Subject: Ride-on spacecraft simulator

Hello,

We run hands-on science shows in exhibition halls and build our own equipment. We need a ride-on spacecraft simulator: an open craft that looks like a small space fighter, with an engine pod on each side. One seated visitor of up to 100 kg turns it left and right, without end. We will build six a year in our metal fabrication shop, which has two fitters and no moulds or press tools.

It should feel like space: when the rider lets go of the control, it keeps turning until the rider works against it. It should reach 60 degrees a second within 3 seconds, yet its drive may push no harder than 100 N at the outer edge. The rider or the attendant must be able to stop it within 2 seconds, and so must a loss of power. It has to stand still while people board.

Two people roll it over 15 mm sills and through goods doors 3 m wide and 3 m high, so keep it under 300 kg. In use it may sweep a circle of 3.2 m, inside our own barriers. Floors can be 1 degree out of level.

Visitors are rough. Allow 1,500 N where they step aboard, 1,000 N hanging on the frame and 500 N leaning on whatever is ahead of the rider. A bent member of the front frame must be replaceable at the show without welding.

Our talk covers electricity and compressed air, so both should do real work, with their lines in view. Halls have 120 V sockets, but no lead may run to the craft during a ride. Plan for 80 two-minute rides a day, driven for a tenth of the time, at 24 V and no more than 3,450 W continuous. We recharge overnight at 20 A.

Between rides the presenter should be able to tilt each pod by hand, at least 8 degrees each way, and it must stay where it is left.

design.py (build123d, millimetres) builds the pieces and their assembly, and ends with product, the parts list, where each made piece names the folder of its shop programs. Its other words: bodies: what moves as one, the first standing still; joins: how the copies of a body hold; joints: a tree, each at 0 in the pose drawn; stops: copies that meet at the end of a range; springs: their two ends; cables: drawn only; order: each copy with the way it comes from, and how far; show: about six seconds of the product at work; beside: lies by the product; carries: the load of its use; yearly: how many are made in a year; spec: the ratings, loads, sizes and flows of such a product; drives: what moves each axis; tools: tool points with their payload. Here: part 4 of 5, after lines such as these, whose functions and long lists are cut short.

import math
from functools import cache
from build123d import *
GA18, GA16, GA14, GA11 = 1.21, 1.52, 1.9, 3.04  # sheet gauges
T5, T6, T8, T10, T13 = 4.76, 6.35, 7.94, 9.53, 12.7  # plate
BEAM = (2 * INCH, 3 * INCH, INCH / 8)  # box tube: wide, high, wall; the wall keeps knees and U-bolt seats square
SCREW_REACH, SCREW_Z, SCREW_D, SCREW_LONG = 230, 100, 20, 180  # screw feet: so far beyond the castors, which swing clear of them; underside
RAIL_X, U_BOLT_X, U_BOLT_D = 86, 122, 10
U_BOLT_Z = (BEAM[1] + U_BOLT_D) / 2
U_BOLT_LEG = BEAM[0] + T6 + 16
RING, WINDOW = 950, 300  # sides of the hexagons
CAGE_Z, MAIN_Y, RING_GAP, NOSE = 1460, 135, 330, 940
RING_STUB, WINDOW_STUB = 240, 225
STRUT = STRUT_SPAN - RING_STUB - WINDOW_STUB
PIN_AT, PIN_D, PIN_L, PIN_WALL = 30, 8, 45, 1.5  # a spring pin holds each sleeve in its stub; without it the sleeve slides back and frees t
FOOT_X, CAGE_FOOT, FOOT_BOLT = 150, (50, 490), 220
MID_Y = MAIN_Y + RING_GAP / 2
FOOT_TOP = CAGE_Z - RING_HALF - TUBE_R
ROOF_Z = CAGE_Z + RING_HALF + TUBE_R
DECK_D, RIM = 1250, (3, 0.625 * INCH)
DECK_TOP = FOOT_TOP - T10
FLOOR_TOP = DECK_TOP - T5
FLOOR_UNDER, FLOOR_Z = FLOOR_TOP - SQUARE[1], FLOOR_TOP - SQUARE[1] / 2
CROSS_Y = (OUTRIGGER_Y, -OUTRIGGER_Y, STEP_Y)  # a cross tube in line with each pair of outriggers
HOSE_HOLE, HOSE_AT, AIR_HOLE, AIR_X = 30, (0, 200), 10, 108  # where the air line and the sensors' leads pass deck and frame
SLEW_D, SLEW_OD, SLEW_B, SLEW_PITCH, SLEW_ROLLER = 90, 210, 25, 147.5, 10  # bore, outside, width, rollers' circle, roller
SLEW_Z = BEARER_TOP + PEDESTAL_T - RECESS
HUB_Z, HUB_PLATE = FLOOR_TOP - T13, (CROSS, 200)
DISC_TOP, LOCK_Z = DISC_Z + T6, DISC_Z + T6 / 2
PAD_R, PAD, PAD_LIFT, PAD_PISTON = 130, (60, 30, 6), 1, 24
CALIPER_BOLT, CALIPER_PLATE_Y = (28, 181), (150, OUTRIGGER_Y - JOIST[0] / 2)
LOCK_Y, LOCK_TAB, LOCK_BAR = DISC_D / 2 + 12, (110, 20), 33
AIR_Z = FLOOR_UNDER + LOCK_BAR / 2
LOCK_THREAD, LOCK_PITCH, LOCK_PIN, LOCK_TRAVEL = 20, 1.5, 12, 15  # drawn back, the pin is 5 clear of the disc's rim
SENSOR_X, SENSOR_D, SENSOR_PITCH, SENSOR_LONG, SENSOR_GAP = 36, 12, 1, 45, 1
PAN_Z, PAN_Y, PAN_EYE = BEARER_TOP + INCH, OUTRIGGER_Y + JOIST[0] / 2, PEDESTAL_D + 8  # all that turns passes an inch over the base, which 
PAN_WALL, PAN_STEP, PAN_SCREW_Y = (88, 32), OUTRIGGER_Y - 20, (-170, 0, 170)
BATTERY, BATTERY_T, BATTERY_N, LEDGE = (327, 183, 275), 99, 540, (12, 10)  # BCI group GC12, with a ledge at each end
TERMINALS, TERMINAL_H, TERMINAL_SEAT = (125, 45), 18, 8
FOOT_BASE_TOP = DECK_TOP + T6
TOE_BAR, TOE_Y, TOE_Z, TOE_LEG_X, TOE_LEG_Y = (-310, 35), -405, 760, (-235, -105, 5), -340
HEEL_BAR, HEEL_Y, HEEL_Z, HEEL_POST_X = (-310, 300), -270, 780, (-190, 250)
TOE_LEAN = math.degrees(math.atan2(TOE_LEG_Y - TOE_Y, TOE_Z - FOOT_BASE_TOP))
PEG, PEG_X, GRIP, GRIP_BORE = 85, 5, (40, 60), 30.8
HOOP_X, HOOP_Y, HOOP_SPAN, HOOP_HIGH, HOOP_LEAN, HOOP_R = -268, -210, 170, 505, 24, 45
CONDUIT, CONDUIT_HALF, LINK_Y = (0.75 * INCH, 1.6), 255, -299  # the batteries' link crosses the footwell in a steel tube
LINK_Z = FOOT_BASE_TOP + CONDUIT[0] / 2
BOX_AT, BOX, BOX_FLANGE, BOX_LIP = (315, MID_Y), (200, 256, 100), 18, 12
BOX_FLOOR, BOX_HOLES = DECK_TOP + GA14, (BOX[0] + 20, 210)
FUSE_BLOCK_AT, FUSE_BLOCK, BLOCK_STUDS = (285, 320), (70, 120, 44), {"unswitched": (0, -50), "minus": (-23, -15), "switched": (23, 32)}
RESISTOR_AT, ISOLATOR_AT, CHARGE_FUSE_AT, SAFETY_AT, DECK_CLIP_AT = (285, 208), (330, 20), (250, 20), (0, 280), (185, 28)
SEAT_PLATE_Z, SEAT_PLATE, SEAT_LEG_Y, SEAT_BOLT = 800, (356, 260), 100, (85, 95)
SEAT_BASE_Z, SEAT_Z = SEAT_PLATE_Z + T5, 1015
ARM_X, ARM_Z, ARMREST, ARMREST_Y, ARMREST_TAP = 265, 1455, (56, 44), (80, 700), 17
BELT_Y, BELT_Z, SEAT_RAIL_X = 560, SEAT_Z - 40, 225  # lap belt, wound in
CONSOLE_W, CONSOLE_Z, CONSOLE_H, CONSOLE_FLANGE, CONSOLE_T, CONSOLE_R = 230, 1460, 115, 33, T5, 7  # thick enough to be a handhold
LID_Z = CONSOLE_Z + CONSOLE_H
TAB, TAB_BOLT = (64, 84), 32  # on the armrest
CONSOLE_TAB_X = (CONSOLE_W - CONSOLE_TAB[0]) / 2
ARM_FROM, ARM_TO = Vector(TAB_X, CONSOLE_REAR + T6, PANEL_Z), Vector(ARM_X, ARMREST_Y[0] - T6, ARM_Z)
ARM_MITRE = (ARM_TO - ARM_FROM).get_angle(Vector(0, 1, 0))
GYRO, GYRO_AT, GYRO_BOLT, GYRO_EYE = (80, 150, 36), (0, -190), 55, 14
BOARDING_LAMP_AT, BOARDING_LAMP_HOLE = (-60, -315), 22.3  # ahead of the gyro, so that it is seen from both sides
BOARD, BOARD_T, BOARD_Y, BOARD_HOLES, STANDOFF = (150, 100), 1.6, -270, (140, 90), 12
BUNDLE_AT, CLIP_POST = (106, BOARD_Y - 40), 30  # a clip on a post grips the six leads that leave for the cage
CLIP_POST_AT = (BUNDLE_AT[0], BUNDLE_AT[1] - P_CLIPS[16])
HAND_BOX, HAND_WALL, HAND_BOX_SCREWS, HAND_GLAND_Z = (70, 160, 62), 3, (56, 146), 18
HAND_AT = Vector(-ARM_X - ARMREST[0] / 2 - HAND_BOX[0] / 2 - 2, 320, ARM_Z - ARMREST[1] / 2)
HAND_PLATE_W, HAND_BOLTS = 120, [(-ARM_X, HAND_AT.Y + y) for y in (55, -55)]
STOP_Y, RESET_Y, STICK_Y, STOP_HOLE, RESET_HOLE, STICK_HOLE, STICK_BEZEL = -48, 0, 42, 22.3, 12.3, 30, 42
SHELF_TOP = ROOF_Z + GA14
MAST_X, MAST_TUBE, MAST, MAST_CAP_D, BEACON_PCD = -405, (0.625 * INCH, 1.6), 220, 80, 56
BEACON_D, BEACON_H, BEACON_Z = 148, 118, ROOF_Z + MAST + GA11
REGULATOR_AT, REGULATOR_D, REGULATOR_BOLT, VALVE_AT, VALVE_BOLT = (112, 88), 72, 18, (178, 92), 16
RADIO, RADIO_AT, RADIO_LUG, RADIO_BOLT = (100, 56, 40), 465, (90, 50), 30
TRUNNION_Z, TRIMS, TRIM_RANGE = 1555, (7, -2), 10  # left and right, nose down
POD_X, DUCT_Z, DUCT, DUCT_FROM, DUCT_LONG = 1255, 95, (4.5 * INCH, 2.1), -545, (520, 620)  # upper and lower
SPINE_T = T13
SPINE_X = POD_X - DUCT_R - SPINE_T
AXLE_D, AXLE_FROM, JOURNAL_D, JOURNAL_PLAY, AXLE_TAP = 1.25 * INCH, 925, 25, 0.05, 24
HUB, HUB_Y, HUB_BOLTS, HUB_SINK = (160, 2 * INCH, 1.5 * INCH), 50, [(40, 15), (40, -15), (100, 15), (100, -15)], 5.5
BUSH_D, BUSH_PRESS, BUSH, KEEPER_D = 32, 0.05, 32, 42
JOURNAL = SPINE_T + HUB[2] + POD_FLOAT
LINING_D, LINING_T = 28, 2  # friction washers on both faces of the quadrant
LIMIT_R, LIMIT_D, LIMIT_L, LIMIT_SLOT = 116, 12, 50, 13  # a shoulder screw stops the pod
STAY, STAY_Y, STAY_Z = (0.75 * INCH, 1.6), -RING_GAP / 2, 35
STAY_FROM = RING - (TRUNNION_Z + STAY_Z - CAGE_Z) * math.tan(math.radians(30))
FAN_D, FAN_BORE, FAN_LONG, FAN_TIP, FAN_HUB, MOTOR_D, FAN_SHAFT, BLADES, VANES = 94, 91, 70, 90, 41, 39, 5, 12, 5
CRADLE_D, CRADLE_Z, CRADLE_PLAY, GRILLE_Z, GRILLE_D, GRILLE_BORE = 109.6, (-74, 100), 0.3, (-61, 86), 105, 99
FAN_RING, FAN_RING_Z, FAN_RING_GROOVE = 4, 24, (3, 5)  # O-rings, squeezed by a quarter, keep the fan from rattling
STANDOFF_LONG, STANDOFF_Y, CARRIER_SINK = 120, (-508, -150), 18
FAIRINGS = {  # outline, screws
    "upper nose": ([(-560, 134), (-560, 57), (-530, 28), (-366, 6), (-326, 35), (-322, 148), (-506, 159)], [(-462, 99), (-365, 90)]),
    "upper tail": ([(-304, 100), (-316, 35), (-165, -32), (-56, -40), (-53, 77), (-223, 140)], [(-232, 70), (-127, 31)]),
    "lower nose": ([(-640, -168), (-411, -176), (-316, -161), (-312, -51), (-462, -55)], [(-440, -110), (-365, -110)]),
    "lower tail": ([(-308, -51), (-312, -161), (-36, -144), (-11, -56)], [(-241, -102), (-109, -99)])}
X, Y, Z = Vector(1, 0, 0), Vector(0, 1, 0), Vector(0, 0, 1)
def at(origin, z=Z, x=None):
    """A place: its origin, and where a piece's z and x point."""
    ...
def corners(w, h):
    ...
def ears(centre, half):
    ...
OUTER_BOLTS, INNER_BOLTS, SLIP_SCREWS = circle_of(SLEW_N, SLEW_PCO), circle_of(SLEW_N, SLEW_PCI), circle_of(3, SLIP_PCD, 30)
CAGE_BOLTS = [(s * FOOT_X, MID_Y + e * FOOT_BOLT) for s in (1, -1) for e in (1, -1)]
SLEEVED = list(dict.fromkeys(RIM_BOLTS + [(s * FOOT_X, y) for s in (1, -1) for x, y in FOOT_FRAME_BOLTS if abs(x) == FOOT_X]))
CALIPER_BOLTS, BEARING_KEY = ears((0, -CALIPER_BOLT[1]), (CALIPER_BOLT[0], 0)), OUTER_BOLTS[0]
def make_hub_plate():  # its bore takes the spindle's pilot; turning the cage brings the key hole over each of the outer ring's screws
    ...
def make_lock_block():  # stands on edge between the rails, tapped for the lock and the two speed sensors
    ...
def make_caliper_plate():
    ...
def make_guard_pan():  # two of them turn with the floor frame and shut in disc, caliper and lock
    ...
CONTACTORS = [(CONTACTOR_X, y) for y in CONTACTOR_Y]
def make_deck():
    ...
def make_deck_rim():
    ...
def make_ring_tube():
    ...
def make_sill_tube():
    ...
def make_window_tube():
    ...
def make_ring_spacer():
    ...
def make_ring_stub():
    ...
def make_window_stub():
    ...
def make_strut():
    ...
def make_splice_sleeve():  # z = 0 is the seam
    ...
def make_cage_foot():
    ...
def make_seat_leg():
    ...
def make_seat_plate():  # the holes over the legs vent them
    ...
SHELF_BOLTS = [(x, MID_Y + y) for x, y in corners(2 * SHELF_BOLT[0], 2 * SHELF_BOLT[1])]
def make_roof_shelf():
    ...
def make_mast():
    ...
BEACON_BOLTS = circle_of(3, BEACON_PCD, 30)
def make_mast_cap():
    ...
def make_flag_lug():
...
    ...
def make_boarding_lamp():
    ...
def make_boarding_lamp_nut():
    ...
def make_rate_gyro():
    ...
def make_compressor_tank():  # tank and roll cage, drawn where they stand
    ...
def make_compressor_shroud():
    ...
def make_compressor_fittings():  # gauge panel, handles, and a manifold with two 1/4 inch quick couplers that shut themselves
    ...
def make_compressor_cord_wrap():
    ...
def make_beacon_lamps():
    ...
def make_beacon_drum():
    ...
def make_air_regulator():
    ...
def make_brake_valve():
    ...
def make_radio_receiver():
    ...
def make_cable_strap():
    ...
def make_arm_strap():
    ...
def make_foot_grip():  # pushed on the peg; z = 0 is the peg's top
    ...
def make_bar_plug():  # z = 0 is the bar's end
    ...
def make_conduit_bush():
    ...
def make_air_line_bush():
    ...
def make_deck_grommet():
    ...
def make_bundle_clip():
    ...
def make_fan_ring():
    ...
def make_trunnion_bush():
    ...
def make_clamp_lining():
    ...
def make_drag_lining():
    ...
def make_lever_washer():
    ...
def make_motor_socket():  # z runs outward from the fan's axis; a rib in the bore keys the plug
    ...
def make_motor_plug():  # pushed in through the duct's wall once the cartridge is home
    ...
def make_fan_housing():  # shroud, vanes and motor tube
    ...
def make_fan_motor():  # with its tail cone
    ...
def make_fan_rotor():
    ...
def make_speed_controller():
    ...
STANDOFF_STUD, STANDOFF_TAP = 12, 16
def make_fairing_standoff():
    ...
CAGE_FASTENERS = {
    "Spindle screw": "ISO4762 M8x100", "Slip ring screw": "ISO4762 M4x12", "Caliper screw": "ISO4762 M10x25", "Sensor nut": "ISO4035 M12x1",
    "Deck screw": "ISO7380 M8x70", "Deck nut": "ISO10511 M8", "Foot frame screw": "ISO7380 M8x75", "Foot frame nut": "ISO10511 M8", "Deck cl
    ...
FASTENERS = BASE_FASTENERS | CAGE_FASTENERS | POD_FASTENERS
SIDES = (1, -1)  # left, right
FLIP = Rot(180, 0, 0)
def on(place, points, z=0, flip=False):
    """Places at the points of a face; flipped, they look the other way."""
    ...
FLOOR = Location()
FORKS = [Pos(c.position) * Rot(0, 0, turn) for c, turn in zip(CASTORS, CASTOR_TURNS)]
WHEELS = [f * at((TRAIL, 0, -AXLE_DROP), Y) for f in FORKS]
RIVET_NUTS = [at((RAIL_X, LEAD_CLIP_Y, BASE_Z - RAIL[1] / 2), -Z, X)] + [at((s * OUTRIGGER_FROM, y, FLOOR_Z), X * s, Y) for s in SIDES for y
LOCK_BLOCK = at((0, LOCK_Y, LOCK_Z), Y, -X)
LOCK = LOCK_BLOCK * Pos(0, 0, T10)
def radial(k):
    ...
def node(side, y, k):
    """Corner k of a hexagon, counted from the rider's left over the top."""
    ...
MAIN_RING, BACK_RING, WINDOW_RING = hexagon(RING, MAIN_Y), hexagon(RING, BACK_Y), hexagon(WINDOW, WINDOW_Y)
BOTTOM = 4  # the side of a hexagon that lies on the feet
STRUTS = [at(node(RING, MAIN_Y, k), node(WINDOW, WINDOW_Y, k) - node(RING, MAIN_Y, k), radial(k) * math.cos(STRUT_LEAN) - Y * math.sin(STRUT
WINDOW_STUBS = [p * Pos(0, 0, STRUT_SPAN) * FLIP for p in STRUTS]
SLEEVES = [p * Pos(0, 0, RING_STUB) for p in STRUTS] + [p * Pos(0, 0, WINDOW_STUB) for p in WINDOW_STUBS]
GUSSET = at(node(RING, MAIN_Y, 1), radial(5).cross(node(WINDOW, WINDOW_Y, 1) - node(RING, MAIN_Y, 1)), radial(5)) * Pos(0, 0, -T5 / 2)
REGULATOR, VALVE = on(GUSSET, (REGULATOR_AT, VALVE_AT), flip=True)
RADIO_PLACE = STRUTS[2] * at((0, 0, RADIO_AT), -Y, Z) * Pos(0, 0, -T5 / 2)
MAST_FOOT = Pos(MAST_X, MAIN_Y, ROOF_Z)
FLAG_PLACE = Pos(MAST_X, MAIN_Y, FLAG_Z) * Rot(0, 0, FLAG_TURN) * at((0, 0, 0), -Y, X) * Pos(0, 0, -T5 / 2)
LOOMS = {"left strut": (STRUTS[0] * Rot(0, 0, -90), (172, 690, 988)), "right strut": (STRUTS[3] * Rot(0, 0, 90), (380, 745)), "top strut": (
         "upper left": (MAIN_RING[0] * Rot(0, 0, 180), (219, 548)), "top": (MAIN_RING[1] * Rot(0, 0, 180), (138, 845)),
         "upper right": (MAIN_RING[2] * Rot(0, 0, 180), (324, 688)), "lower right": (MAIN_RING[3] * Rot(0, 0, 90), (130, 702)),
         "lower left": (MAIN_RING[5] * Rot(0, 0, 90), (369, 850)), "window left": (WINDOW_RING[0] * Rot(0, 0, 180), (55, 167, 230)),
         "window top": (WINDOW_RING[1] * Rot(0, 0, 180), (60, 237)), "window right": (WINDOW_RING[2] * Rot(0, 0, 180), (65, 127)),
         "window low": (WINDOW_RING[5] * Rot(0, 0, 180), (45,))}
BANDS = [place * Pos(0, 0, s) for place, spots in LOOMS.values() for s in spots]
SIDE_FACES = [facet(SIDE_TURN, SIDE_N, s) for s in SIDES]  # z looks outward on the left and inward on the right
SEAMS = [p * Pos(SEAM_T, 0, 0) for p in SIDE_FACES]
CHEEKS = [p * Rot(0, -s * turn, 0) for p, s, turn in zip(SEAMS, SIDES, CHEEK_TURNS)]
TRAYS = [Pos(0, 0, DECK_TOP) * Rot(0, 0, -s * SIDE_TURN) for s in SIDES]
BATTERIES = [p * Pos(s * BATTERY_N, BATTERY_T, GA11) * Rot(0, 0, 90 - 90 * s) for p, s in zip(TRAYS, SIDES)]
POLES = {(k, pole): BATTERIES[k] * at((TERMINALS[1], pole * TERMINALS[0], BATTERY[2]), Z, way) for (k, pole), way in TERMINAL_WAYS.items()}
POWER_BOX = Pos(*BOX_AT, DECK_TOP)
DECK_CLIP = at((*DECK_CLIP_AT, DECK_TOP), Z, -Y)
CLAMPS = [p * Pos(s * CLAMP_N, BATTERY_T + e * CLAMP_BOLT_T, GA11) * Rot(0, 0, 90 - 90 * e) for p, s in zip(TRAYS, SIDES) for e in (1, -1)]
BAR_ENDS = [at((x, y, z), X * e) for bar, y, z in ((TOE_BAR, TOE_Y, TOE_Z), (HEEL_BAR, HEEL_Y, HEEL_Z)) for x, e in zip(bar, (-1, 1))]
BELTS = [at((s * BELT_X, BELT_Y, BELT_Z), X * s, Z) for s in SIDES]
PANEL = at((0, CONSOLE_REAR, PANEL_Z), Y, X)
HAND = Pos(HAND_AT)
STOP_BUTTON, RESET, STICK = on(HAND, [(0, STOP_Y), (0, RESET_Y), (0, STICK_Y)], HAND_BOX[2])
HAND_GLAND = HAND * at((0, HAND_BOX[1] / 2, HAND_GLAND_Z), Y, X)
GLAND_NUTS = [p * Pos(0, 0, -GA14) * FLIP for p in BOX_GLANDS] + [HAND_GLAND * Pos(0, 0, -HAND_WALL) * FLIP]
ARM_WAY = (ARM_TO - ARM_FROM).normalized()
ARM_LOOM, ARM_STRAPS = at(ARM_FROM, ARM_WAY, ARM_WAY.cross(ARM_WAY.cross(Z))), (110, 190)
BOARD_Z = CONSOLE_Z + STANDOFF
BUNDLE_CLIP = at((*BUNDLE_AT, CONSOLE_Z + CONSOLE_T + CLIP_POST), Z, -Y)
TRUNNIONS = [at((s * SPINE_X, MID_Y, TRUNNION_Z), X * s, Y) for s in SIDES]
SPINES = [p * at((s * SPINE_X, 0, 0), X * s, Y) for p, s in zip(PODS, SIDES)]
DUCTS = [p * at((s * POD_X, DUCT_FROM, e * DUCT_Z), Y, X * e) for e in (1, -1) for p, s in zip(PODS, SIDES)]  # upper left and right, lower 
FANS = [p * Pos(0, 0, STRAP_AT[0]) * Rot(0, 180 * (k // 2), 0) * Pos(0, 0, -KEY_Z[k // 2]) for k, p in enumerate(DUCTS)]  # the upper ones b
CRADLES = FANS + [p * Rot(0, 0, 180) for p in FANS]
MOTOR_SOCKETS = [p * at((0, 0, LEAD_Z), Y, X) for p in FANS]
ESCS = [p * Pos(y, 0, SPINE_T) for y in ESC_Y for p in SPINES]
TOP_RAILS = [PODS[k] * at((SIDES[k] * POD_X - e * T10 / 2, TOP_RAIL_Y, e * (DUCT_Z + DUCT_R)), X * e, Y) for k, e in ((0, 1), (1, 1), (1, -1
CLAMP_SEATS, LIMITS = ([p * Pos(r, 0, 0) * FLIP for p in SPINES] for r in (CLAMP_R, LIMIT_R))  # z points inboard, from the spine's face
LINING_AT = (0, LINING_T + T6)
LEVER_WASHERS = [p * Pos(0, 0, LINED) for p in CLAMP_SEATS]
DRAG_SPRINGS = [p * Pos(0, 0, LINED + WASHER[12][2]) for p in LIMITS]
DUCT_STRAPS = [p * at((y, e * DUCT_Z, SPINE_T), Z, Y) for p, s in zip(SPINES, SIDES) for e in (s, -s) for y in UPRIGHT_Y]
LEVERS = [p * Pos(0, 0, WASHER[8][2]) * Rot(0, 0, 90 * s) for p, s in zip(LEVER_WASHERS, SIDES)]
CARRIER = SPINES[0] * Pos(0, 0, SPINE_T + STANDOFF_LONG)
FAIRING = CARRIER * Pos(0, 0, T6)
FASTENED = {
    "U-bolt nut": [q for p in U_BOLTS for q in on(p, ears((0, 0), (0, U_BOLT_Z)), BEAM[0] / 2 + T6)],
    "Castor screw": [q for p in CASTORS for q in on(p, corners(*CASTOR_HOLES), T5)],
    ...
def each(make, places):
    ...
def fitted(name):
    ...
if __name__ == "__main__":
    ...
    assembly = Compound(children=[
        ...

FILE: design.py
        Pos(0, 0, HUB_Z) * make_hub_plate(),  # Hub plate-1
        LOCK_BLOCK * make_lock_block(),  # Lock block-1
        Pos(0, 0, FLOOR_UNDER) * make_caliper_plate(),  # Caliper plate-1
        *each(make_air_line_bush, [Pos(AIR_X, -CALIPER_BOLT[1], FLOOR_UNDER + T6), at((AIR_X, LOCK_Y + T10, AIR_Z), Y)]),  # Air line bush
        *each(make_guard_pan, [Pos(0, 0, PAN_Z) * Rot(0, 0, turn) for turn in (0, 180)]),  # Guard pan
        Pos(0, 0, FLOOR_TOP) * make_deck(),  # Deck-1
        Pos(0, 0, FLOOR_TOP - RIM[1]) * make_deck_rim(),  # Deck rim-1
        Pos(*HOSE_AT, DECK_TOP) * make_deck_grommet(),  # Deck grommet-1
        *each(make_ring_tube, [p for ring in (MAIN_RING, BACK_RING) for k, p in enumerate(ring) if k != BOTTOM]),  # Ring tube
        *each(make_sill_tube, [MAIN_RING[BOTTOM], BACK_RING[BOTTOM]]),  # Sill tube
        *each(make_window_tube, WINDOW_RING),  # Window tube
        *each(make_ring_spacer, [at(node(RING, MAIN_Y, k), Y, radial(k)) for k in range(6)]),  # Ring spacer
        *each(make_ring_stub, STRUTS),  # Ring stub
        *each(make_window_stub, WINDOW_STUBS),  # Window stub
        *each(make_strut, SLEEVES[:6]),  # Strut
        *each(make_splice_sleeve, SLEEVES),  # Splice sleeve
        *each(make_splice_pin, [p * at((0, 0, -PIN_AT), X, Y) for p in SLEEVES]),  # Splice pin
        *each(make_cage_foot, [Pos(s * FOOT_X, MID_Y, DECK_TOP) for s in SIDES]),  # Cage foot
        *each(make_seat_leg, [Pos(x, MID_Y + y, FOOT_TOP) for x, y in corners(2 * FOOT_X, 2 * SEAT_LEG_Y)]),  # Seat leg
        Pos(0, MID_Y, SEAT_PLATE_Z) * make_seat_plate(),  # Seat plate-1
        Pos(0, 0, ROOF_Z) * make_roof_shelf(),  # Roof shelf-1
        MAST_FOOT * make_mast(),  # Mast-1

        MAST_FOOT * Pos(0, 0, MAST) * make_mast_cap(),  # Mast cap-1
        FLAG_PLACE * make_flag_lug(),  # Flag lug-1
        FLAG_PLACE * Pos(0, 0, T5) * make_flag_plate(),  # Flag plate-1
        GUSSET * make_gusset(),  # Gusset-1
        RADIO_PLACE * make_radio_lug(),  # Radio lug-1
        *each(make_trunnion, TRUNNIONS),  # Trunnion
        *each(make_trunnion_web, [at((s * RING, MID_Y - s * y, CAGE_Z), -Y * s, X * s) for s in SIDES for y in (AXLE_D / 2, -AXLE_D / 2 - T5)]),  # Trunnion web
        *each(make_pod_stay, [at((s * STAY_FROM, MAIN_Y, TRUNNION_Z + STAY_Z), X * s, Z) for s in SIDES]),  # Pod stay
        *each(make_quadrant, [at((x, MID_Y, TRUNNION_Z), X, Y) for x in (SPINE_X - LINING_T - T6, LINING_T - SPINE_X)]),  # Quadrant
        TRAYS[0] * make_left_tray(),  # Left tray-1
        TRAYS[1] * make_right_tray(),  # Right tray-1
        *each(make_side_plate, [SIDE_FACES[0], SIDE_FACES[1] * Pos(0, 0, -GA11)]),  # Side plate
        SEAMS[0] * make_left_seam_strip(),  # Left seam strip-1
        SEAMS[1] * make_right_seam_strip(),  # Right seam strip-1
        CHEEKS[0] * make_left_cheek(),  # Left cheek-1
        CHEEKS[0] * Pos(0, 0, -GA11) * make_cheek_rib(),  # Cheek rib-1
        CHEEKS[1] * Pos(0, 0, -GA11) * make_right_cheek(),  # Right cheek-1
        *each(make_battery, BATTERIES),  # Battery
        *each(make_battery_clamp, CLAMPS),  # Battery clamp
        *each(make_terminal_boot, [POLES[k, -1] for k in (0, 1)]),  # Terminal boot
        *each(make_main_fuse, [POLES[k, 1] for k in (0, 1)]),  # Main fuse
        Pos(*ISOLATOR_AT, DECK_TOP) * make_isolator_body(),  # Isolator body-1
        Pos(*ISOLATOR_AT, DECK_TOP) * make_isolator_knob(),  # Isolator knob-1
        Pos(*CHARGE_FUSE_AT, DECK_TOP) * make_charge_fuse(),  # Charge fuse-1
        Pos(*SAFETY_AT, DECK_TOP) * make_safety_controller(),  # Safety controller-1
        POWER_BOX * make_power_box(),  # Power box-1
        POWER_BOX * Pos(0, 0, BOX[2]) * make_power_box_lid(),  # Power box lid-1
        *each(make_contactor, on(FLOOR, CONTACTORS, BOX_FLOOR)),  # Contactor
        Pos(*FUSE_BLOCK_AT, BOX_FLOOR) * make_fuse_block(),  # Fuse block-1
        Pos(*RESISTOR_AT, BOX_FLOOR) * make_precharge_resistor(),  # Precharge resistor-1
        *each(make_cable_gland, BOX_GLANDS + [HAND_GLAND]),  # Cable gland
        *each(make_cable_gland_nut, GLAND_NUTS),  # Cable gland nut
        *each(make_feed_gland, FEED_GLANDS),  # Feed gland
        *each(make_feed_gland_nut, [p * Pos(0, 0, -GA14) * FLIP for p in FEED_GLANDS]),  # Feed gland nut
        Pos(0, 0, DECK_TOP) * make_foot_base(),  # Foot base-1
        at((0, LINK_Y, LINK_Z), X) * make_link_conduit(),  # Link conduit-1
        *each(make_conduit_bush, [at((s * CONDUIT_HALF, LINK_Y, LINK_Z), X * s) for s in SIDES]),  # Conduit bush
        at((0, TOE_Y, TOE_Z), X) * make_toe_bar(),  # Toe bar-1
        *each(make_toe_leg, [Pos(x, TOE_LEG_Y, FOOT_BASE_TOP) * Rot(TOE_LEAN, 0, 0) * Rot(0, 0, -90) for x in TOE_LEG_X]),  # Toe leg
        at((0, HEEL_Y, HEEL_Z), X) * make_heel_bar(),  # Heel bar-1
        *each(make_heel_post, [at((x, HEEL_Y, FOOT_BASE_TOP), Z, Y) for x in HEEL_POST_X]),  # Heel post
        at((PEG_X, TOE_Y, TOE_Z), Z, Y) * make_foot_peg(),  # Foot peg-1
        Pos(PEG_X, TOE_Y, TOE_Z + PEG) * make_foot_grip(),  # Foot grip-1
        *each(make_bar_plug, BAR_ENDS),  # Bar plug
        Pos(HOOP_X, HOOP_Y, FOOT_BASE_TOP) * make_grab_hoop(),  # Grab hoop-1
        FLOOR * make_seat(),  # Seat-1
        FLOOR * make_seat_base(),  # Seat base-1
        BELTS[0] * Rot(0, 0, -20) * make_belt_buckle(),  # Belt buckle-1
        BELTS[1] * make_belt_reel(),  # Belt reel-1
        at(ARM_TO, Y, X) * make_armrest_tab(),  # Armrest tab-1
        at(ARM_FROM, ARM_WAY, ARM_WAY * math.cos(math.radians(ARM_MITRE)) - Y) * make_console_arm(),  # Console arm-1
        PANEL * Pos(CONSOLE_TAB_X, 0, 0) * make_console_tab(),  # Console tab-1
        Pos(0, 0, CONSOLE_Z) * make_console(),  # Console-1
        Pos(0, 0, LID_Z) * make_console_lid(),  # Console lid-1
        Pos(0, BOARD_Y, BOARD_Z) * make_control_board(),  # Control board-1
        Pos(*CLIP_POST_AT, CONSOLE_Z + CONSOLE_T) * make_clip_post(),  # Clip post-1
        *each(make_bundle_clip, [BUNDLE_CLIP, DECK_CLIP]),  # Bundle clip
        Pos(*GYRO_AT, LID_Z + GA11) * make_rate_gyro(),  # Rate gyro-1
        Pos(*BOARDING_LAMP_AT, LID_Z + GA11) * make_boarding_lamp(),  # Boarding lamp-1
        Pos(*BOARDING_LAMP_AT, LID_Z) * FLIP * make_boarding_lamp_nut(),  # Boarding lamp nut-1
        HAND * make_hand_box(),  # Hand box-1
        HAND * Pos(0, 0, -T5) * make_hand_box_plate(),  # Hand box plate-1
        STOP_BUTTON * make_stop_body(),  # Stop body-1
        STOP_BUTTON * make_stop_head(),  # Stop head-1
        STOP_BUTTON * Pos(0, 0, STOP_PANEL - HAND_WALL) * make_stop_nut(),  # Stop nut-1
        STOP_BUTTON * make_stop_contacts(),  # Stop contacts-1
        RESET * make_reset_button(),  # Reset button-1
        RESET * Pos(0, 0, -HAND_WALL) * FLIP * make_reset_nut(),  # Reset nut-1
        STICK * make_joystick_body(),  # Joystick body-1
        STICK * make_joystick_lever(),  # Joystick lever-1
        STICK * Pos(0, 0, -HAND_WALL) * FLIP * make_joystick_nut(),  # Joystick nut-1
        FLOOR * make_compressor_tank(),  # Compressor tank-1
        FLOOR * make_compressor_shroud(),  # Compressor shroud-1
        FLOOR * make_compressor_fittings(),  # Compressor fittings-1
        FLOOR * make_compressor_cord_wrap(),  # Compressor cord wrap-1
        Pos(MAST_X, MAIN_Y, BEACON_Z) * make_beacon_drum(),  # Beacon drum-1
        Pos(MAST_X, MAIN_Y, BEACON_Z) * make_beacon_lamps(),  # Beacon lamps-1
        REGULATOR * make_air_regulator(),  # Air regulator-1
        VALVE * make_brake_valve(),  # Brake valve-1
        RADIO_PLACE * Pos(0, RADIO_Y, T5) * make_radio_receiver(),  # Radio receiver-1
        *each(make_cable_strap, BANDS),  # Cable strap
        *each(make_arm_strap, [ARM_LOOM * Pos(0, 0, s) for s in ARM_STRAPS]),  # Arm strap
        *each(make_pod_spine, SPINES),  # Pod spine
        *each(make_pod_hub, [p * Pos(0, 0, SPINE_T) for p in SPINES]),  # Pod hub
        *each(make_trunnion_bush, [p * Pos(0, 0, SPINE_T + HUB[2] - BUSH) for p in SPINES]),  # Trunnion bush
        *each(make_trunnion_washer, [p * Pos(0, 0, JOURNAL) for p in TRUNNIONS]),  # Trunnion washer
        *each(make_clamp_lining, [p * Pos(0, 0, z) for z in LINING_AT for p in CLAMP_SEATS]),  # Clamp lining
        *each(make_drag_lining, [p * Pos(0, 0, z) for z in LINING_AT for p in LIMITS]),  # Drag lining
        *each(make_drag_spring, DRAG_SPRINGS),  # Drag spring
        *each(make_limit_screw, LIMITS),  # Limit screw
        *each(make_lever_washer, LEVER_WASHERS),  # Lever washer
        *each(make_lever_stud, LEVERS),  # Lever stud
        *each(make_lever_handle, LEVERS),  # Lever handle
        *each(make_upper_duct, DUCTS[:2]),  # Upper duct
        *each(make_lower_duct, DUCTS[2:]),  # Lower duct
        *each(make_duct_lip, DUCTS + [p * Pos(0, 0, DUCT_LONG[k // 2]) * FLIP for k, p in enumerate(DUCTS)]),  # Duct lip
        *each(make_duct_strap, DUCT_STRAPS),  # Duct strap
        *each(make_fan_cradle, CRADLES),  # Fan cradle
        *each(make_fan_grille, [p * Pos(0, 0, z) for z in GRILLE_Z for p in FANS]),  # Fan grille
        *each(make_fan_ring, [p * Pos(0, 0, e * FAN_RING_Z) for e in (-1, 1) for p in FANS]),  # Fan ring
        *each(make_fan_housing, FANS),  # Fan housing
        *each(make_fan_motor, FANS),  # Fan motor
        *each(make_fan_rotor, FANS),  # Fan rotor
        *each(make_speed_controller, ESCS),  # Speed controller
        *each(make_motor_socket, MOTOR_SOCKETS),  # Motor socket
        *each(make_motor_plug, MOTOR_SOCKETS),  # Motor plug
        *each(make_top_rail, TOP_RAILS),  # Top rail
        *each(make_fairing_standoff, on(SPINES[0], [(y, 0) for y in STANDOFF_Y], SPINE_T)),  # Fairing standoff
        CARRIER * make_fairing_carrier(),  # Fairing carrier-1
        FAIRING * make_upper_nose_fairing(),  # Upper nose fairing-1
        FAIRING * make_upper_tail_fairing(),  # Upper tail fairing-1
        FAIRING * make_lower_nose_fairing(),  # Lower nose fairing-1
        FAIRING * make_lower_tail_fairing(),  # Lower tail fairing-1
        SPINES[0] * Pos(0, 0, -T8) * make_trim_handle(),  # Trim handle-1
        *fitted("U-bolt nut"),  # U-bolt nut
        *fitted("Castor screw"),  # Castor screw
        *fitted("Castor nut"),  # Castor nut
        *fitted("Socket screw"),  # Socket screw
        *fitted("Lead clip screw"),  # Lead clip screw
        *fitted("Housing screw"),  # Housing screw
        *fitted("Spindle screw"),  # Spindle screw
        *fitted("Slip ring screw"),  # Slip ring screw
        *fitted("Caliper screw"),  # Caliper screw
        *fitted("Sensor nut"),  # Sensor nut
        *fitted("Pan screw"),  # Pan screw
        *fitted("Deck screw"),  # Deck screw
        *fitted("Deck nut"),  # Deck nut
        *fitted("Foot frame screw"),  # Foot frame screw
        *fitted("Foot frame nut"),  # Foot frame nut
        *fitted("Deck clip screw"),  # Deck clip screw
        *fitted("Cage screw"),  # Cage screw
        *fitted("Cage nut"),  # Cage nut
        *fitted("Splice screw"),  # Splice screw
        *fitted("Splice nut"),  # Splice nut
        *fitted("Tray screw"),  # Tray screw
        *fitted("Tray nut"),  # Tray nut
        *fitted("Side plate screw"),  # Side plate screw
        *fitted("Side plate nut"),  # Side plate nut
        *fitted("Seam screw"),  # Seam screw
        *fitted("Seam nut"),  # Seam nut
        *fitted("Rib screw"),  # Rib screw
        *fitted("Rib nut"),  # Rib nut
        *fitted("Terminal nut"),  # Terminal nut
        *fitted("Power screw"),  # Power screw
        *fitted("Unit screw"),  # Unit screw
        *fitted("Box screw"),  # Box screw
        *fitted("Box nut"),  # Box nut
        *fitted("Seat screw"),  # Seat screw
        *fitted("Belt screw"),  # Belt screw
        *fitted("Hand plate screw"),  # Hand plate screw
        *fitted("Hand box screw"),  # Hand box screw
        *fitted("Armrest screw"),  # Armrest screw
        *fitted("Console screw"),  # Console screw
        *fitted("Post screw"),  # Post screw
        *fitted("Board standoff"),  # Board standoff
        *fitted("Board screw"),  # Board screw
        *fitted("Lid screw"),  # Lid screw
        *fitted("Lid nut"),  # Lid nut
        *fitted("Gyro screw"),  # Gyro screw
        *fitted("Compressor screw"),  # Compressor screw
        *fitted("Beacon screw"),  # Beacon screw
        *fitted("Flag screw"),  # Flag screw
        *fitted("Regulator screw"),  # Regulator screw
        *fitted("Valve screw"),  # Valve screw
        *fitted("Radio screw"),  # Radio screw
        *fitted("Trunnion screw"),  # Trunnion screw
        *fitted("Hub screw"),  # Hub screw
        *fitted("Drag washer"),  # Drag washer
        *fitted("Strap screw"),  # Strap screw
        *fitted("Spine screw"),  # Spine screw
        *fitted("Controller screw"),  # Controller screw
        *fitted("Duct screw"),  # Duct screw
        *fitted("Cradle screw"),  # Cradle screw
        *fitted("Rail screw"),  # Rail screw
        *fitted("Carrier screw"),  # Carrier screw
        *fitted("Fairing screw"),  # Fairing screw
        *fitted("Handle screw"),  # Handle screw
    ])

TAN, DARK, BLACK, ZINC = "#a89a8c paint", "#3c403e paint", "black paint", "zinc steel"
STEEL, AL_SHEET, AL_BAR = "mild steel S235", "aluminium 5052-H32", "aluminium 6061-T6"


def made(material, finish, *pieces):
    return {name: {"folder": name.lower().replace(" ", "_"), "material": material, "finish": finish} for name in pieces}


def bought(what, material, finish, grams, *threads):
    return {"bought": what, "material": material, "finish": finish, "grams": grams, **({"threads": list(threads)} if threads else {})}


def thread(d, pitch, start, end, male=False):
    return {"male": male, "d": d, "pitch": pitch, "from": list(start), "to": list(end)}


def tapped(d, pitch, points, z, depth):
    return [thread(d, pitch, (x, y, z), (x, y, z + depth)) for x, y in points]


def c(piece, *numbers):
    """Names of copies; of a fastener, all of them if no numbers are given."""
    return [f"{piece}-{n}" for n in numbers or range(1, len(FASTENED.get(piece, [0])) + 1)]


def every(piece, count):
    return c(piece, *range(1, count + 1))


def share(piece, k, shares=2):
    """The copies of a fastener that belong to side or castor k."""
    n = len(FASTENED[piece]) // shares
    return c(piece)[k * n:(k + 1) * n]


def axis(place, way=Z):
    return [round(v, 6) for v in (place * Pos(way)).position - place.position]


def spot(place, *point):
    return [round(v, 3) for v in (place * Pos(*point)).position]


def put(copies, way=None, travel=100, **more):
    return {"put": [copies] if isinstance(copies, str) else copies, **({"from": list(way), "travel": travel} if way is not None else {}), **more}


def drive_in(piece, copies=None, travel=None):
    """Steps that put fasteners in along their axes."""
    ways, size = {}, FASTENERS[piece].split("x")
    for name in copies or c(piece):
        ways.setdefault(tuple(axis(FASTENED[piece][int(name.rpartition("-")[2]) - 1])), []).append(name)
    return [put(names, way, travel or (float(size[1]) + 3 if len(size) > 1 else 22)) for way, names in ways.items()]


def group(name, *steps):
    return {"group": name, "steps": list(steps)}


def joined(kind, *pairs):
    return [[a, b, kind] for a, b in pairs]


CASTOR = "swivel castor with foam-filled tyre and brake, 8 inch, plate 140 x 110, 250 kg"
BEARING = "bolted crossed roller bearing 90 x 210 x 25, sealed, static 76.8 kN"
CALIPER = "floating disc brake caliper with air cylinder, spring applied 1500 N, released at 5 bar"
PLUNGER = "air locking cylinder M20x1.5, pin 12, stroke 15, spring extended, with exhaust throttle and two position switches 24 V, for pin home and pin drawn back"
SLIP_RING = "slip ring 2 x 30 A with incremental encoder, 5 V"
ISOLATOR = "battery isolator switch 48 V 300 A"
SEAT = "high-back vehicle seat with headrest, steel-cored armrests and sliding base, 150 kg"
E_STOP = "emergency stop button 22 mm, 40 mm head, twist release, 2 NC"
RESET_UNIT, JOYSTICK = "push button 12 mm, 24 V 1 A, 1 NO", "single-axis Hall joystick, spring centred, 5 V"
COMPRESSOR = "portable oil-free compressor, 10 litre tank, 8 bar, 120 V 1400 W, with earthed cord, pressure switch, safety valve and drain"
BEACON = "LED beacon 24 V 5 W"
LEVER = "adjustable clamping lever M8 x 40, lever 63 mm, zinc"
FAN = "90 mm ducted fan, 12 blades, brushless motor 24 V 1700 W, 30 N thrust"
MOTOR_CONNECTOR = "keyed three-pole motor connector, 120 A"

PIECES = {
    **made(STEEL, DARK, "Chassis rail", "End plate", "Bearer", "Pedestal plate", "Torque stay", "Guard post", "Guard rail", "Guard bar",
           "Castor post", "Castor pad", "Screw post", "Screw plate", "Floor rail", "Floor cross tube", "Outrigger", "Step outrigger", "Small crush sleeve", "Large crush sleeve", "Hub plate", "Lock block", "Caliper plate"),
    **made(STEEL, TAN, "Ring tube", "Window tube", "Ring spacer", "Ring stub", "Window stub", "Strut", "Cage foot", "Seat leg", "Roof shelf", "Flag lug", "Gusset",
           "Radio lug", "Trunnion web", "Pod stay", "Quadrant", "Foot base", "Link conduit", "Toe bar", "Toe leg", "Heel bar", "Heel post", "Foot peg", "Grab hoop"),
    **made(STEEL, BLACK, "Seat plate", "Mast", "Mast cap", "Console tab", "Armrest tab", "Fan grille", "Duct strap"),
    **made(STEEL, ZINC, "Splice sleeve"),
    **made("structural steel S355", DARK, "Front beam", "Rear beam", "Front leg", "Rear leg"),
    **made("structural steel S355", TAN, "Sill tube", "Trunnion"),
    **made("structural steel S355", BLACK, "Console arm"),
    **made("spring steel", ZINC, "Drag spring"),
    **made("stainless steel 304", "stainless steel", "Brake disc", "Trunnion washer"),
    **made(AL_SHEET, TAN, "Deck", "Side plate", "Left cheek", "Right cheek", "Cheek rib", "Left seam strip", "Right seam strip", "Left tray", "Right tray", "Power box", "Power box lid", "Flag plate",
           "Upper nose fairing", "Upper tail fairing", "Lower nose fairing", "Lower tail fairing"),
    **made(AL_SHEET, BLACK, "Guard pan", "Hand box plate"),
    **made(AL_SHEET, "#85878a paint", "Console"),
    **made(AL_SHEET, "aluminium", "Console lid"),
    **made(AL_BAR, TAN, "Deck rim", "Top rail", "Trim handle"),
    **{name: {**entry, "inside": BLACK} for name, entry in made(AL_BAR, TAN, "Upper duct", "Lower duct").items()},
    **made(AL_BAR, BLACK, "Pod spine", "Pod hub", "Fairing carrier", "Battery clamp"),
    **made(AL_BAR, "anodised aluminium", "Spindle"),
    **made("ASA", "#a89a8c plastic", "Duct lip"),
    **made("PA12", "black plastic", "Fan cradle", "Hand box"),
    **made("FR4", "green", "Control board"),
    "U-bolt": bought("square U-bolt M10 for 76 x 51 tube", ZINC, ZINC, 140,
                     *[thread(U_BOLT_D, 1.5, (0, s * U_BOLT_Z, U_BOLT_LEG - BEAM[0] / 2), (0, s * U_BOLT_Z, BEAM[0] / 2 - 10), True) for s in SIDES]),
    "Castor plate": bought(CASTOR, ZINC, ZINC, 650),
    "Castor fork": bought(CASTOR, ZINC, ZINC, 900),
    "Castor hub": bought(CASTOR, ZINC, ZINC, 450),
    "Castor tyre": bought(CASTOR, "rubber", "black rubber", 900),
    "Screw foot": bought("levelling foot M20 x 180 with swivelling rubber-soled pad 80 mm and lock nut, 10 kN", ZINC, ZINC, 800, thread(SCREW_D, 2.5, (0, 0, SCREW_LONG), (0, 0, SCREW_Z), True)),
    "Boarding step": bought("two-tread steel step stand, non-slip treads 200 and 400 high, rubber feet, 200 kg", STEEL, BLACK, 11000),
    "Charging socket": bought("two-pole charging connector, keyed, 50 A", "PC", "grey plastic", 45),
    "Radio transmitter": bought("hand-held radio emergency stop transmitter, paired with the receiver, with its own cells", "ABS", "yellow plastic", 220),
    "Bearing outer ring": bought(BEARING, "bearing steel 100Cr6", "ground steel", 3041),
    "Bearing inner ring": bought(BEARING, "bearing steel 100Cr6", "ground steel", 1859, *tapped(8, 1.25, INNER_BOLTS, 0, SLEW_B)),
    "Slip ring stator": bought(SLIP_RING, "stainless steel 303", "stainless steel", 150),
    "Slip ring rotor": bought(SLIP_RING, "aluminium", "black", 260),
    "Caliper body": bought(CALIPER, "aluminium", "red paint", 1300, *tapped(10, 1.5, CALIPER_BOLTS, CALIPER_TOP, -24)),
    "Caliper pad": bought(CALIPER, "steel with friction lining", "dark grey", 120),
    "Lock body": bought(PLUNGER, "stainless steel 303", "stainless steel", 190, thread(LOCK_THREAD, LOCK_PITCH, (0, 0, -1), (0, 0, -LOCK_NOSE), True)),
    "Lock pin": bought(PLUNGER, "hardened steel", "ground steel", 60),
    "Speed sensor": bought("inductive proximity sensor M12, flush, range 4 mm on all metals (factor 1), 24 V 0.3 W", "brass", "nickel", 25,
                           thread(SENSOR_D, SENSOR_PITCH, (0, 0, SENSOR_FACE), (0, 0, SENSOR_FACE + SENSOR_LONG), True)),
    "Battery": bought("LiFePO4 battery 12.8 V 100 Ah, group GC12, 200 A, with protection board and thermistor", "ABS", "#2b2f36 plastic", 12000,
                      *[thread(8, 1.25, (TERMINALS[1], e * TERMINALS[0], BATTERY[2] + TERMINAL_SEAT), (TERMINALS[1], e * TERMINALS[0], BATTERY[2] + TERMINAL_H), True) for e in (1, -1)]),
    "Main fuse": bought("battery terminal fuse 200 A 58 V, in its holder with nut and cap", "PBT-GF30 V0", "red plastic", 90, *tapped(8, 1.25, [(0, 0)], TERMINAL_SEAT, TERMINAL_H - TERMINAL_SEAT)),
    "Contactor": bought("DC contactor 250 A with mirror contact, coil 24 V 4 W", "PBT-GF30 V0", "black plastic", 430),
    "Precharge resistor": bought("aluminium-housed resistor 10 ohm 50 W", "aluminium", "gold anodised aluminium", 30),
    "Fuse block": bought("fuse block, 4 x 100 A switched and 5 A unswitched, with negative bus and terminal strip", "PBT-GF30 V0", "black plastic", 380),
    "Charge fuse": bought("covered fuse holder with 30 A bolt-down fuse", "PBT-GF30 V0", "black plastic", 40),
    "Safety controller": bought("sealed two-channel safety controller with speed monitoring, 24 V 3 W, outputs 2 A", "aluminium", "yellow paint", 350),
    "Isolator body": bought(ISOLATOR, "PC V0", "black plastic", 230),
    "Isolator knob": bought(ISOLATOR, "PC V0", "red plastic", 25),
    **{name: bought(what, "PA6", "black plastic", grams, thread(d, 1.5, (0, 0, 0), (0, 0, -GLAND_THREAD), True))
       for name, what, d, grams in (("Cable gland", "cable gland M20x1.5, for 6 to 13 mm", 20, 10), ("Feed gland", "cable gland M25x1.5 with a seal for four 6 mm cables", 25, 16))},
    **{name: bought(f"gland lock nut M{d}x1.5", "PA6", "black plastic", 2, thread(d, 1.5, (0, 0, 0), (0, 0, GLAND_NUT))) for name, d in (("Cable gland nut", 20), ("Feed gland nut", 25))},
    "Foot grip": bought("rubber end grip for 1.25 inch tube", "rubber", "black rubber", 35),
    "Bar plug": bought("ribbed end plug for 1.25 inch tube", "rubber", "black rubber", 6),
    "Conduit bush": bought("push-in rubber bush for a 16 mm bore", "rubber EPDM", "black rubber", 1),
    "Air line bush": bought("push-in rubber bush for a 10 mm hole", "rubber EPDM", "black rubber", 0.5),
    "Deck grommet": bought("push-in rubber grommet for a 30 mm hole", "rubber EPDM", "black rubber", 4),
    "Terminal boot": bought("insulating boot for an M8 battery terminal", "rubber EPDM", "black rubber", 8),
    **{name: bought(f"cushioned loop clamp for a {bore} mm cable, with a 5.3 mm hole", ZINC, ZINC, grams) for name, bore, grams in (("Lead clip", 10, 6.5), ("Bundle clip", 16, 8.5))},
    "Clip post": bought("hexagon standoff M5 x 30, female-female, 8 across flats, brass", "brass", "brass", 11,
                        *tapped(5, 0.8, [(0, 0)], 0, CLIP_POST_DEPTH), *tapped(5, 0.8, [(0, 0)], CLIP_POST, -CLIP_POST_DEPTH)),
    "Rivet nut": bought("blind rivet nut M5, flat head, sheet 0.5-3, steel", ZINC, ZINC, 2, *tapped(5, 0.8, [(0, 0)], RIVET_NUT_HT - RIVET_NUT_L + RIVET_NUT_TL, -RIVET_NUT_TL)),
    "Splice pin": bought("slotted spring pin ISO 8752, 8 x 45", "spring steel", ZINC, 10),
    "Fan ring": {"bought": f"ORING {FAN_D}x{FAN_RING}"},
    "Seat": bought(SEAT, "steel frame, upholstered in vinyl", "#23262c vinyl", 11000, *tapped(6, 1, HAND_BOLTS, HAND_AT.Z, ARMREST_TAP),
                   *[thread(8, 1.25, (ARM_X, ARMREST_Y[0], ARM_Z + s * TAB_BOLT), (ARM_X, ARMREST_Y[0] + ARMREST_TAP, ARM_Z + s * TAB_BOLT)) for s in SIDES]),
    "Seat base": bought(SEAT, STEEL, BLACK, 6500, *tapped(10, 1.5, SEAT_BOLTS, SEAT_BASE_Z, 22),
                        *[thread(10, 1.5, (s * BELT_X, BELT_Y, BELT_Z), (s * (BELT_X - 22), BELT_Y, BELT_Z)) for s in SIDES]),
    "Belt reel": bought("retractable lap belt", STEEL, "black plastic", 650),
    "Belt buckle": bought("belt buckle with switch, 24 V 2 A", STEEL, "black plastic", 220),
    "Rate gyro": bought("rate gyro in a sealed case, 300 deg/s, 5 V 0.1 W", "ASA", "white plastic", 130, *tapped(4, 0.7, ears((0, 0), (0, GYRO_BOLT)), 0, 10)),
    "Boarding lamp": bought("green LED signal lamp 22 mm, domed, 24 V 1 W", "PC", "green plastic", 25, thread(22, 1.5, (0, 0, 0), (0, 0, -14), True)),
    "Boarding lamp nut": bought("hex lock nut M22x1.5", "pa6", "grey plastic", 3, thread(22, 1.5, (0, 0, 0), (0, 0, 5))),
    "Stop body": bought(E_STOP, "pa6", "black plastic", 14, thread(STOP_D, 1.5, (0, 0, -13), (0, 0, -0.5), True)),
    "Stop head": bought(E_STOP, "pa6", "red plastic", 14),
    "Stop nut": bought(E_STOP, "pa6", "grey plastic", 4, thread(STOP_D, 1.5, (0, 0, -STOP_PANEL - STOP_NUT_H), (0, 0, -STOP_PANEL))),
    "Stop contacts": bought(E_STOP, "pa6", "grey plastic", 28),
    "Reset button": bought(RESET_UNIT, "pa6", "green plastic", 8, thread(12, 0.75, (0, 0, 0), (0, 0, -12), True)),
    "Reset nut": bought("hex lock nut M12x0.75", "brass", "nickel", 2, thread(12, 0.75, (0, 0, 0), (0, 0, 3))),
    "Joystick body": bought(JOYSTICK, "pa6", "black plastic", 45, thread(STICK_HOLE, 1.5, (0, 0, 0), (0, 0, -14), True)),
    "Joystick lever": bought(JOYSTICK, "pa6", "black plastic", 20),
    "Joystick nut": bought("hex lock nut M30x1.5", "pa6", "grey plastic", 4, thread(STICK_HOLE, 1.5, (0, 0, 0), (0, 0, 5))),
    "Compressor tank": bought(COMPRESSOR, STEEL, "#e8960f paint", 5200),
    "Compressor shroud": bought(COMPRESSOR, "PA6-GF30", "black plastic", 5000, *tapped(6, 1, SHELF_BOLTS, SHELF_TOP, 16)),
    "Compressor fittings": bought(COMPRESSOR, "aluminium", "aluminium", 640),
    "Compressor cord wrap": bought(COMPRESSOR, "PP", "orange plastic", 90),
    "Beacon drum": bought(BEACON, "aluminium", "#23262c paint", 380, *tapped(5, 0.8, BEACON_BOLTS, 0, 11)),
    "Beacon lamps": bought(BEACON, "PC", "white plastic", 140),
    "Air regulator": bought("air filter regulator with gauge and pressure switch, 1/4 inch, set to 6 bar", "aluminium", "#4a4e55 paint", 320, *tapped(5, 0.8, ears((0, 0), (REGULATOR_BOLT, 0)), 0, 12)),
    "Brake valve": bought("3/2 air solenoid valve, vents when off, 24 V 3 W", "aluminium", "#b99a2a paint", 140),
    "Radio receiver": bought("radio emergency stop receiver, 24 V 2 W, two relay outputs", "ASA", "#a89a8c plastic", 180, *tapped(5, 0.8, ears((0, 0), (RADIO_BOLT, 0)), 0, 13)),
    "Cable strap": bought("hook-and-loop cable strap, 20 wide", "fabric", "black", 4),
    "Arm strap": bought("hook-and-loop cable strap, 20 wide, short", "fabric", "black", 3),
    "Trunnion bush": bought("sintered bronze bush 25 x 32 x 32", "sintered bronze", "bronze", 66),
    **{name: bought(f"friction washer {bore} x {LINING_D} x {LINING_T}, moulded brake lining, friction 0.35", "phenolic laminate", "dark grey", 2) for name, bore in (("Clamp lining", 8), ("Drag lining", LIMIT_D))},
    "Limit screw": bought("shoulder screw ISO 7379, 12 x 50, M10", "alloy steel 42CrMo4", "blackened steel", 66, thread(LIMIT_M, 1.5, (0, 0, -LIMIT_NECK[1]), (0, 0, -LIMIT_B), True)),
    "Lever washer": bought("large washer ISO 7093, M8", ZINC, ZINC, 6),
    "Lever stud": bought(LEVER, "mild steel", "blackened steel", 28, thread(8, 1.25, (0, 0, 0), (0, 0, -LEVER_STUD), True)),
    "Lever handle": bought(LEVER, "zinc die casting", "black powder coat", 60),
    "Fan housing": bought(FAN, "PA6-GF30", "black plastic", 75),
    "Fan motor": bought(FAN, "aluminium", BLACK, 300),
    "Fan rotor": bought(FAN, "PA6-GF30", "black plastic", 50),
    "Motor socket": bought(MOTOR_CONNECTOR + ", flanged socket", "PA6", "black plastic", 12),
    "Motor plug": bought(MOTOR_CONNECTOR + ", plug", "PA6", "black plastic", 18),
    "Speed controller": bought("brushless speed controller 24 V 120 A, sealed, with heat sink", "aluminium", "#4a4e55 paint", 120),
    "Fairing standoff": bought("hexagon standoff M8 x 120, male and female, steel", "free-cutting steel 11SMnPb30", "blackened steel", 135,
                               thread(8, 1.25, (0, 0, 0), (0, 0, -STANDOFF_STUD), True), thread(8, 1.25, (0, 0, STANDOFF_LONG), (0, 0, STANDOFF_LONG - STANDOFF_TAP))),
    **{name: {"bought": size} for name, size in FASTENERS.items()}}

POD_NAMES = ("left", "right")


def rail_numbers(k):
    return ((1,), (2, 3))[k]


def rail_screws(k):
    return [name for n in rail_numbers(k) for name in share("Rail screw", n - 1, len(TOP_RAILS))]

def pod_copies(k):
    """All that tilts with pod k, without its fans' rotors."""
    n = k + 1
    return ([f"{piece}-{n}" for piece in ("Pod spine", "Pod hub", "Trunnion bush", "Lever stud", "Lever handle", "Lever washer", "Limit screw", "Drag spring", "Upper duct", "Lower duct")]
            + [name for piece in ("Fan housing", "Fan motor", "Motor socket", "Motor plug", "Speed controller", "Clamp lining", "Drag lining") for name in c(piece, n, n + 2)]
            + [name for piece in ("Duct lip", "Fan cradle", "Fan grille", "Fan ring") for name in c(piece, n, n + 2, n + 4, n + 6)]
            + c("Duct strap", *range(4 * k + 1, 4 * k + 5)) + c("Top rail", *rail_numbers(k)) + rail_screws(k)
            + [name for piece in ("Duct screw", "Cradle screw") for duct in (k, k + 2) for name in share(piece, duct, 4)]
            + [name for piece in ("Hub screw", "Drag washer", "Strap screw", "Spine screw", "Controller screw") for name in share(piece, k)])


FAIRING_COPIES = [f"{name.capitalize()} fairing-1" for name in FAIRINGS]
PAN_NUTS = every("Rivet nut", len(RIVET_NUTS))[1:]
CAGE_COUNTS = {
    "Speed sensor": 2, "Floor rail": 2, "Floor cross tube": len(CROSS_Y), "Outrigger": 4, "Step outrigger": 2, "Small crush sleeve": len(SLEEVED), "Large crush sleeve": 4, "Guard pan": 2,
    "Ring tube": 10, "Sill tube": 2, "Window tube": 6, "Ring spacer": 6, "Ring stub": 6, "Window stub": 6, "Strut": 6, "Splice sleeve": 12, "Splice pin": 12, "Cage foot": 2, "Seat leg": 4,
    "Trunnion": 2, "Trunnion web": 4, "Pod stay": 2, "Quadrant": 2, "Trunnion washer": 2, "Side plate": 2, "Battery": 2, "Battery clamp": 4, "Terminal boot": 2, "Main fuse": 2, "Contactor": 2,
    "Cable gland": len(GLAND_NUTS), "Cable gland nut": len(GLAND_NUTS), "Feed gland": 2, "Feed gland nut": 2, "Conduit bush": 2, "Air line bush": 2, "Bundle clip": 2, "Bar plug": 4, "Toe leg": 3, "Heel post": 2,
    "Arm strap": len(ARM_STRAPS), "Cable strap": len(BANDS)}
CAGE_SINGLES = (
    "Bearing inner ring", "Spindle", "Slip ring rotor", "Caliper body", "Lock body", "Hub plate", "Lock block", "Caliper plate", "Deck", "Deck rim", "Deck grommet", "Seat plate",
    "Roof shelf", "Mast", "Mast cap", "Flag lug", "Flag plate", "Gusset", "Radio lug", "Left tray", "Right tray", "Left seam strip", "Right seam strip", "Left cheek", "Right cheek", "Cheek rib",
    "Fuse block", "Precharge resistor", "Charge fuse", "Safety controller", "Isolator body", "Power box", "Power box lid", "Foot base", "Link conduit", "Toe bar", "Heel bar", "Foot peg", "Foot grip",
    "Grab hoop", "Seat", "Seat base", "Belt buckle", "Belt reel", "Armrest tab", "Console arm", "Console tab", "Console", "Console lid", "Control board", "Clip post", "Rate gyro", "Boarding lamp", "Boarding lamp nut",
    "Hand box", "Hand box plate", "Stop body", "Stop nut", "Stop contacts", "Reset button", "Reset nut", "Joystick body", "Joystick nut",
    "Compressor tank", "Compressor shroud", "Compressor fittings", "Compressor cord wrap", "Beacon drum", "Beacon lamps", "Air regulator", "Brake valve", "Radio receiver")

BODIES = {
    "base": ["Chassis rail-1"],
    "cage": [n for piece, count in CAGE_COUNTS.items() for n in every(piece, count)] + [n for piece in (*CAGE_SINGLES, *CAGE_FASTENERS) for n in c(piece)] + PAN_NUTS,
    "left pod": pod_copies(0) + FAIRING_COPIES + every("Fairing standoff", 2) + [n for piece in ("Fairing carrier", "Trim handle", "Carrier screw", "Fairing screw", "Handle screw") for n in c(piece)],
    "right pod": pod_copies(1),
    **{f"rotor {n}": c("Fan rotor", n) for n in range(1, 5)},
    "brake pad": ["Caliper pad-1"], "lock pin": ["Lock pin-1"], "stick": ["Joystick lever-1"], "stop head": ["Stop head-1"], "isolator knob": ["Isolator knob-1"],
    **{f"fork {n}": c("Castor fork", n) for n in range(1, 5)},
    **{f"wheel {n}": c("Castor hub", n) + c("Castor tyre", n) for n in range(1, 5)}}


def frame_tube(x, y):
    """The tube of the floor frame that lies under a bolt."""
    return f"Floor rail-{1 + (x < 0)}" if abs(x) == FOOT_X else f"Outrigger-{1 + 2 * (x < 0) + (y < 0)}"


MAIN_TUBES, BACK_TUBES = ([*c("Ring tube", *range(first, first + BOTTOM)), f"Sill tube-{n}", f"Ring tube-{first + BOTTOM}"] for n, first in ((1, 1), (2, 6)))
WINDOW_TUBES = every("Window tube", 6)
CRUSH_SLEEVES = every("Small crush sleeve", len(SLEEVED)) + every("Large crush sleeve", 4)
LEG_COPIES = every("Front leg", 2) + every("Rear leg", 2)
DUCT_COPIES = every("Upper duct", 2) + every("Lower duct", 2)
JOINS = joined(  # MIG on steel; TIG on the deck's rim
    "weld",
    *[(f"Chassis rail-{r}", f"{piece}-{n}") for r in (1, 2) for piece in ("End plate", "Bearer") for n in (1, 2)],
    *[pair for n in (1, 2) for pair in ((f"Bearer-{n}", "Pedestal plate-1"), (f"Bearer-{n}", "Torque stay-1"), (f"Guard post-{n}", "End plate-1"), (f"Guard rail-{n}", f"Guard post-{n}"),
                                        (f"Guard rail-{n}", "Bearer-2"), ("Guard bar-1", f"Guard post-{n}"))],
    *[pair for n, leg in enumerate(LEG_COPIES, 1) for pair in ((leg, leg.split()[0] + " beam-1"), (leg, f"Castor post-{n}"), (f"Castor post-{n}", f"Castor pad-{n}"),
                                                               (leg, f"Screw post-{n}"), (f"Screw post-{n}", f"Screw plate-{n}"))],
    *[(f"Floor rail-{r}", name) for r in (1, 2)
      for name in every("Floor cross tube", len(CROSS_Y)) + c("Outrigger", 2 * r - 1, 2 * r) + [f"Step outrigger-{r}", "Hub plate-1", "Caliper plate-1", "Lock block-1"]],
    *[(sleeve, frame_tube(*bolt)) for sleeve, bolt in zip(CRUSH_SLEEVES, SLEEVED + CAGE_BOLTS)],
    ("Caliper plate-1", "Floor cross tube-2"), ("Deck rim-1", "Deck-1"),
    *[(tubes[k - 1], tubes[k]) for tubes in (MAIN_TUBES, BACK_TUBES, WINDOW_TUBES) for k in range(6)],
    *[(f"{end}-{k + 1}", tubes[k - back]) for k in range(6) for back in (0, 1)
      for end, tubes in (("Ring spacer", MAIN_TUBES), ("Ring spacer", BACK_TUBES), ("Ring stub", MAIN_TUBES), ("Window stub", WINDOW_TUBES))],
    *[(f"Cage foot-{n}", name) for n in (1, 2) for name in every("Sill tube", 2) + c("Seat leg", 2 * n - 1, 2 * n)],
    *[("Seat plate-1", name) for name in every("Seat leg", 4)],
    ("Roof shelf-1", MAIN_TUBES[1]), ("Roof shelf-1", BACK_TUBES[1]), ("Mast-1", MAIN_TUBES[1]), ("Mast cap-1", "Mast-1"), ("Flag lug-1", "Mast-1"),
    ("Gusset-1", MAIN_TUBES[0]), ("Gusset-1", "Ring stub-2"), ("Radio lug-1", "Strut-3"),
    *[pair for n, spacer, tube in ((1, 1, 0), (2, 4, 2)) for pair in (
        *[(web, other) for web in c("Trunnion web", 2 * n - 1, 2 * n) for other in (f"Ring spacer-{spacer}", f"Trunnion-{n}")],
        (f"Pod stay-{n}", MAIN_TUBES[tube]), (f"Quadrant-{n}", f"Pod stay-{n}"), (f"Quadrant-{n}", f"Trunnion-{n}"))],
    *[(leg, other) for leg in every("Toe leg", 3) for other in ("Foot base-1", "Toe bar-1")],
    *[(post, other) for post in every("Heel post", 2) for other in ("Foot base-1", "Heel bar-1")],
    ("Foot peg-1", "Toe bar-1"), ("Grab hoop-1", "Foot base-1"), ("Link conduit-1", "Foot base-1"), ("Console arm-1", "Console tab-1"), ("Console arm-1", "Armrest tab-1"))
JOINS += joined("press", ("Deck grommet-1", "Deck-1"), ("Air line bush-1", "Caliper plate-1"), ("Air line bush-2", "Lock block-1"),
                ("Foot grip-1", "Foot peg-1"), *zip(every("Bar plug", 4), 2 * ["Toe bar-1"] + 2 * ["Heel bar-1"]),
                *[pair for n in (1, 2) for pair in ((f"Terminal boot-{n}", f"Battery-{n}"), (f"Conduit bush-{n}", "Link conduit-1"), (f"Trunnion bush-{n}", f"Pod hub-{n}"))],
                *zip(every("Splice pin", 12), every("Ring stub", 6) + every("Window stub", 6)), *zip(every("Splice pin", 12), every("Splice sleeve", 12)),
                *[(name, "Console-1") for name in c("Board standoff")], *[(name, "Power box-1") for name in c("Box nut")],
                *[(name, f"{side.capitalize()} tray-1") for k, side in enumerate(POD_NAMES) for name in share("Side plate nut", k)],
                *zip(every("Motor plug", 4), every("Motor socket", 4)))
JOINS += joined("press", *zip(every("Fan ring", 8), 2 * every("Fan housing", 4)))  # the cradles squeeze them onto the housing
JOINS += joined("clamp", *[(f"Duct strap-{4 * (k % 2) + 2 * (k // 2) + m}", duct) for k, duct in enumerate(DUCT_COPIES) for m in (1, 2)])
JOINS += joined("crimp", ("Rivet nut-1", "Chassis rail-1"), *[(name, f"Floor rail-{1 + k // len(PAN_SCREW_Y)}") for k, name in enumerate(PAN_NUTS)])
LOOM_TUBES = {"left strut": "Strut-1", "right strut": "Strut-4", "top strut": "Strut-3", "upper left": MAIN_TUBES[0], "top": MAIN_TUBES[1], "upper right": MAIN_TUBES[2],
              "lower right": MAIN_TUBES[3], "lower left": MAIN_TUBES[5], "window left": WINDOW_TUBES[0], "window top": WINDOW_TUBES[1], "window right": WINDOW_TUBES[2], "window low": WINDOW_TUBES[5]}
STRAPPED = [LOOM_TUBES[loom] if "strut" not in loom or RING_STUB < s < RING_STUB + STRUT else LOOM_TUBES[loom].replace("Strut", "Ring stub" if s < RING_STUB else "Window stub")
            for loom, (_, spots) in LOOMS.items() for s in spots]
JOINS += joined("tie", *zip(every("Cable strap", len(BANDS)), STRAPPED), *[(name, "Console arm-1") for name in every("Arm strap", len(ARM_STRAPS))])

FAN_JOINTS = ("left aft fan", "right aft fan", "left forward fan", "right forward fan")  # by the way that each blows
JOINTS = [
    {"name": "yaw", "type": "hinge", "on": "base", "moves": "cage", "at": [0, 0, SLEW_Z + SLEW_B / 2], "axis": [0, 0, 1], "after": {"lock": LOCK_TRAVEL, "brake": PAD_LIFT}},
    {"name": "brake", "type": "slide", "on": "cage", "moves": "brake pad", "at": [0, -PAD_R, DISC_TOP], "axis": [0, 0, 1], "range": [0, PAD_LIFT]},
    {"name": "lock", "type": "slide", "on": "cage", "moves": "lock pin", "at": spot(LOCK, 0, 0, 0), "axis": [0, 1, 0], "range": [0, LOCK_TRAVEL]},
    *[{"name": f"{side} trim", "type": "hinge", "on": "cage", "moves": f"{side} pod", "at": spot(TRUNNIONS[k], 0, 0, JOURNAL / 2), "axis": [1, 0, 0],
       "range": [-TRIM_RANGE - TRIMS[k], TRIM_RANGE - TRIMS[k]], "holds_by": [f"Clamp lining-{k + 3}", f"Quadrant-{k + 1}"]} for k, side in enumerate(POD_NAMES)],
    # A rotor turns anticlockwise, seen from its intake
    *[{"name": name, "type": "hinge", "on": f"{POD_NAMES[k % 2]} pod", "moves": f"rotor {k + 1}", "at": spot(FANS[k], 0, 0, 0), "axis": axis(FANS[k], -Z)} for k, name in enumerate(FAN_JOINTS)],
    {"name": "stick", "type": "hinge", "on": "cage", "moves": "stick", "at": spot(STICK, 0, 0, 0), "axis": [0, 1, 0], "range": [-STICK_SWING, STICK_SWING]},
    {"name": "stop", "type": "slide", "on": "cage", "moves": "stop head", "at": spot(STOP_BUTTON, 0, 0, STOP_RISE), "axis": [0, 0, -1], "range": [0, STOP_TRAVEL]},
    {"name": "isolator", "type": "hinge", "on": "cage", "moves": "isolator knob", "at": [*ISOLATOR_AT, DECK_TOP + ISOLATOR_H], "axis": [0, 0, 1], "range": [0, 90]},
    *[{"name": f"swivel {k + 1}", "type": "hinge", "on": "base", "moves": f"fork {k + 1}", "at": spot(p, 0, 0, -RACE_SPLIT), "axis": [0, 0, 1]} for k, p in enumerate(FORKS)],
    *[{"name": f"wheel {k + 1}", "type": "hinge", "on": f"fork {k + 1}", "moves": f"wheel {k + 1}", "at": spot(p, 0, 0, 0), "axis": axis(p)} for k, p in enumerate(WHEELS)]]


def ring_steps(tubes):
    """A hexagon is laid up flat in its jig."""
    return [put(tubes[0])] + [put(name, -Y, 60) for name in tubes[1:]]


def splice_steps(n):
    return [put(f"Splice pin-{n}", axis(SLEEVES[n - 1], X), PIN_L + 5), *drive_in("Splice screw", c("Splice screw", n)), *drive_in("Splice nut", c("Splice nut", n))]
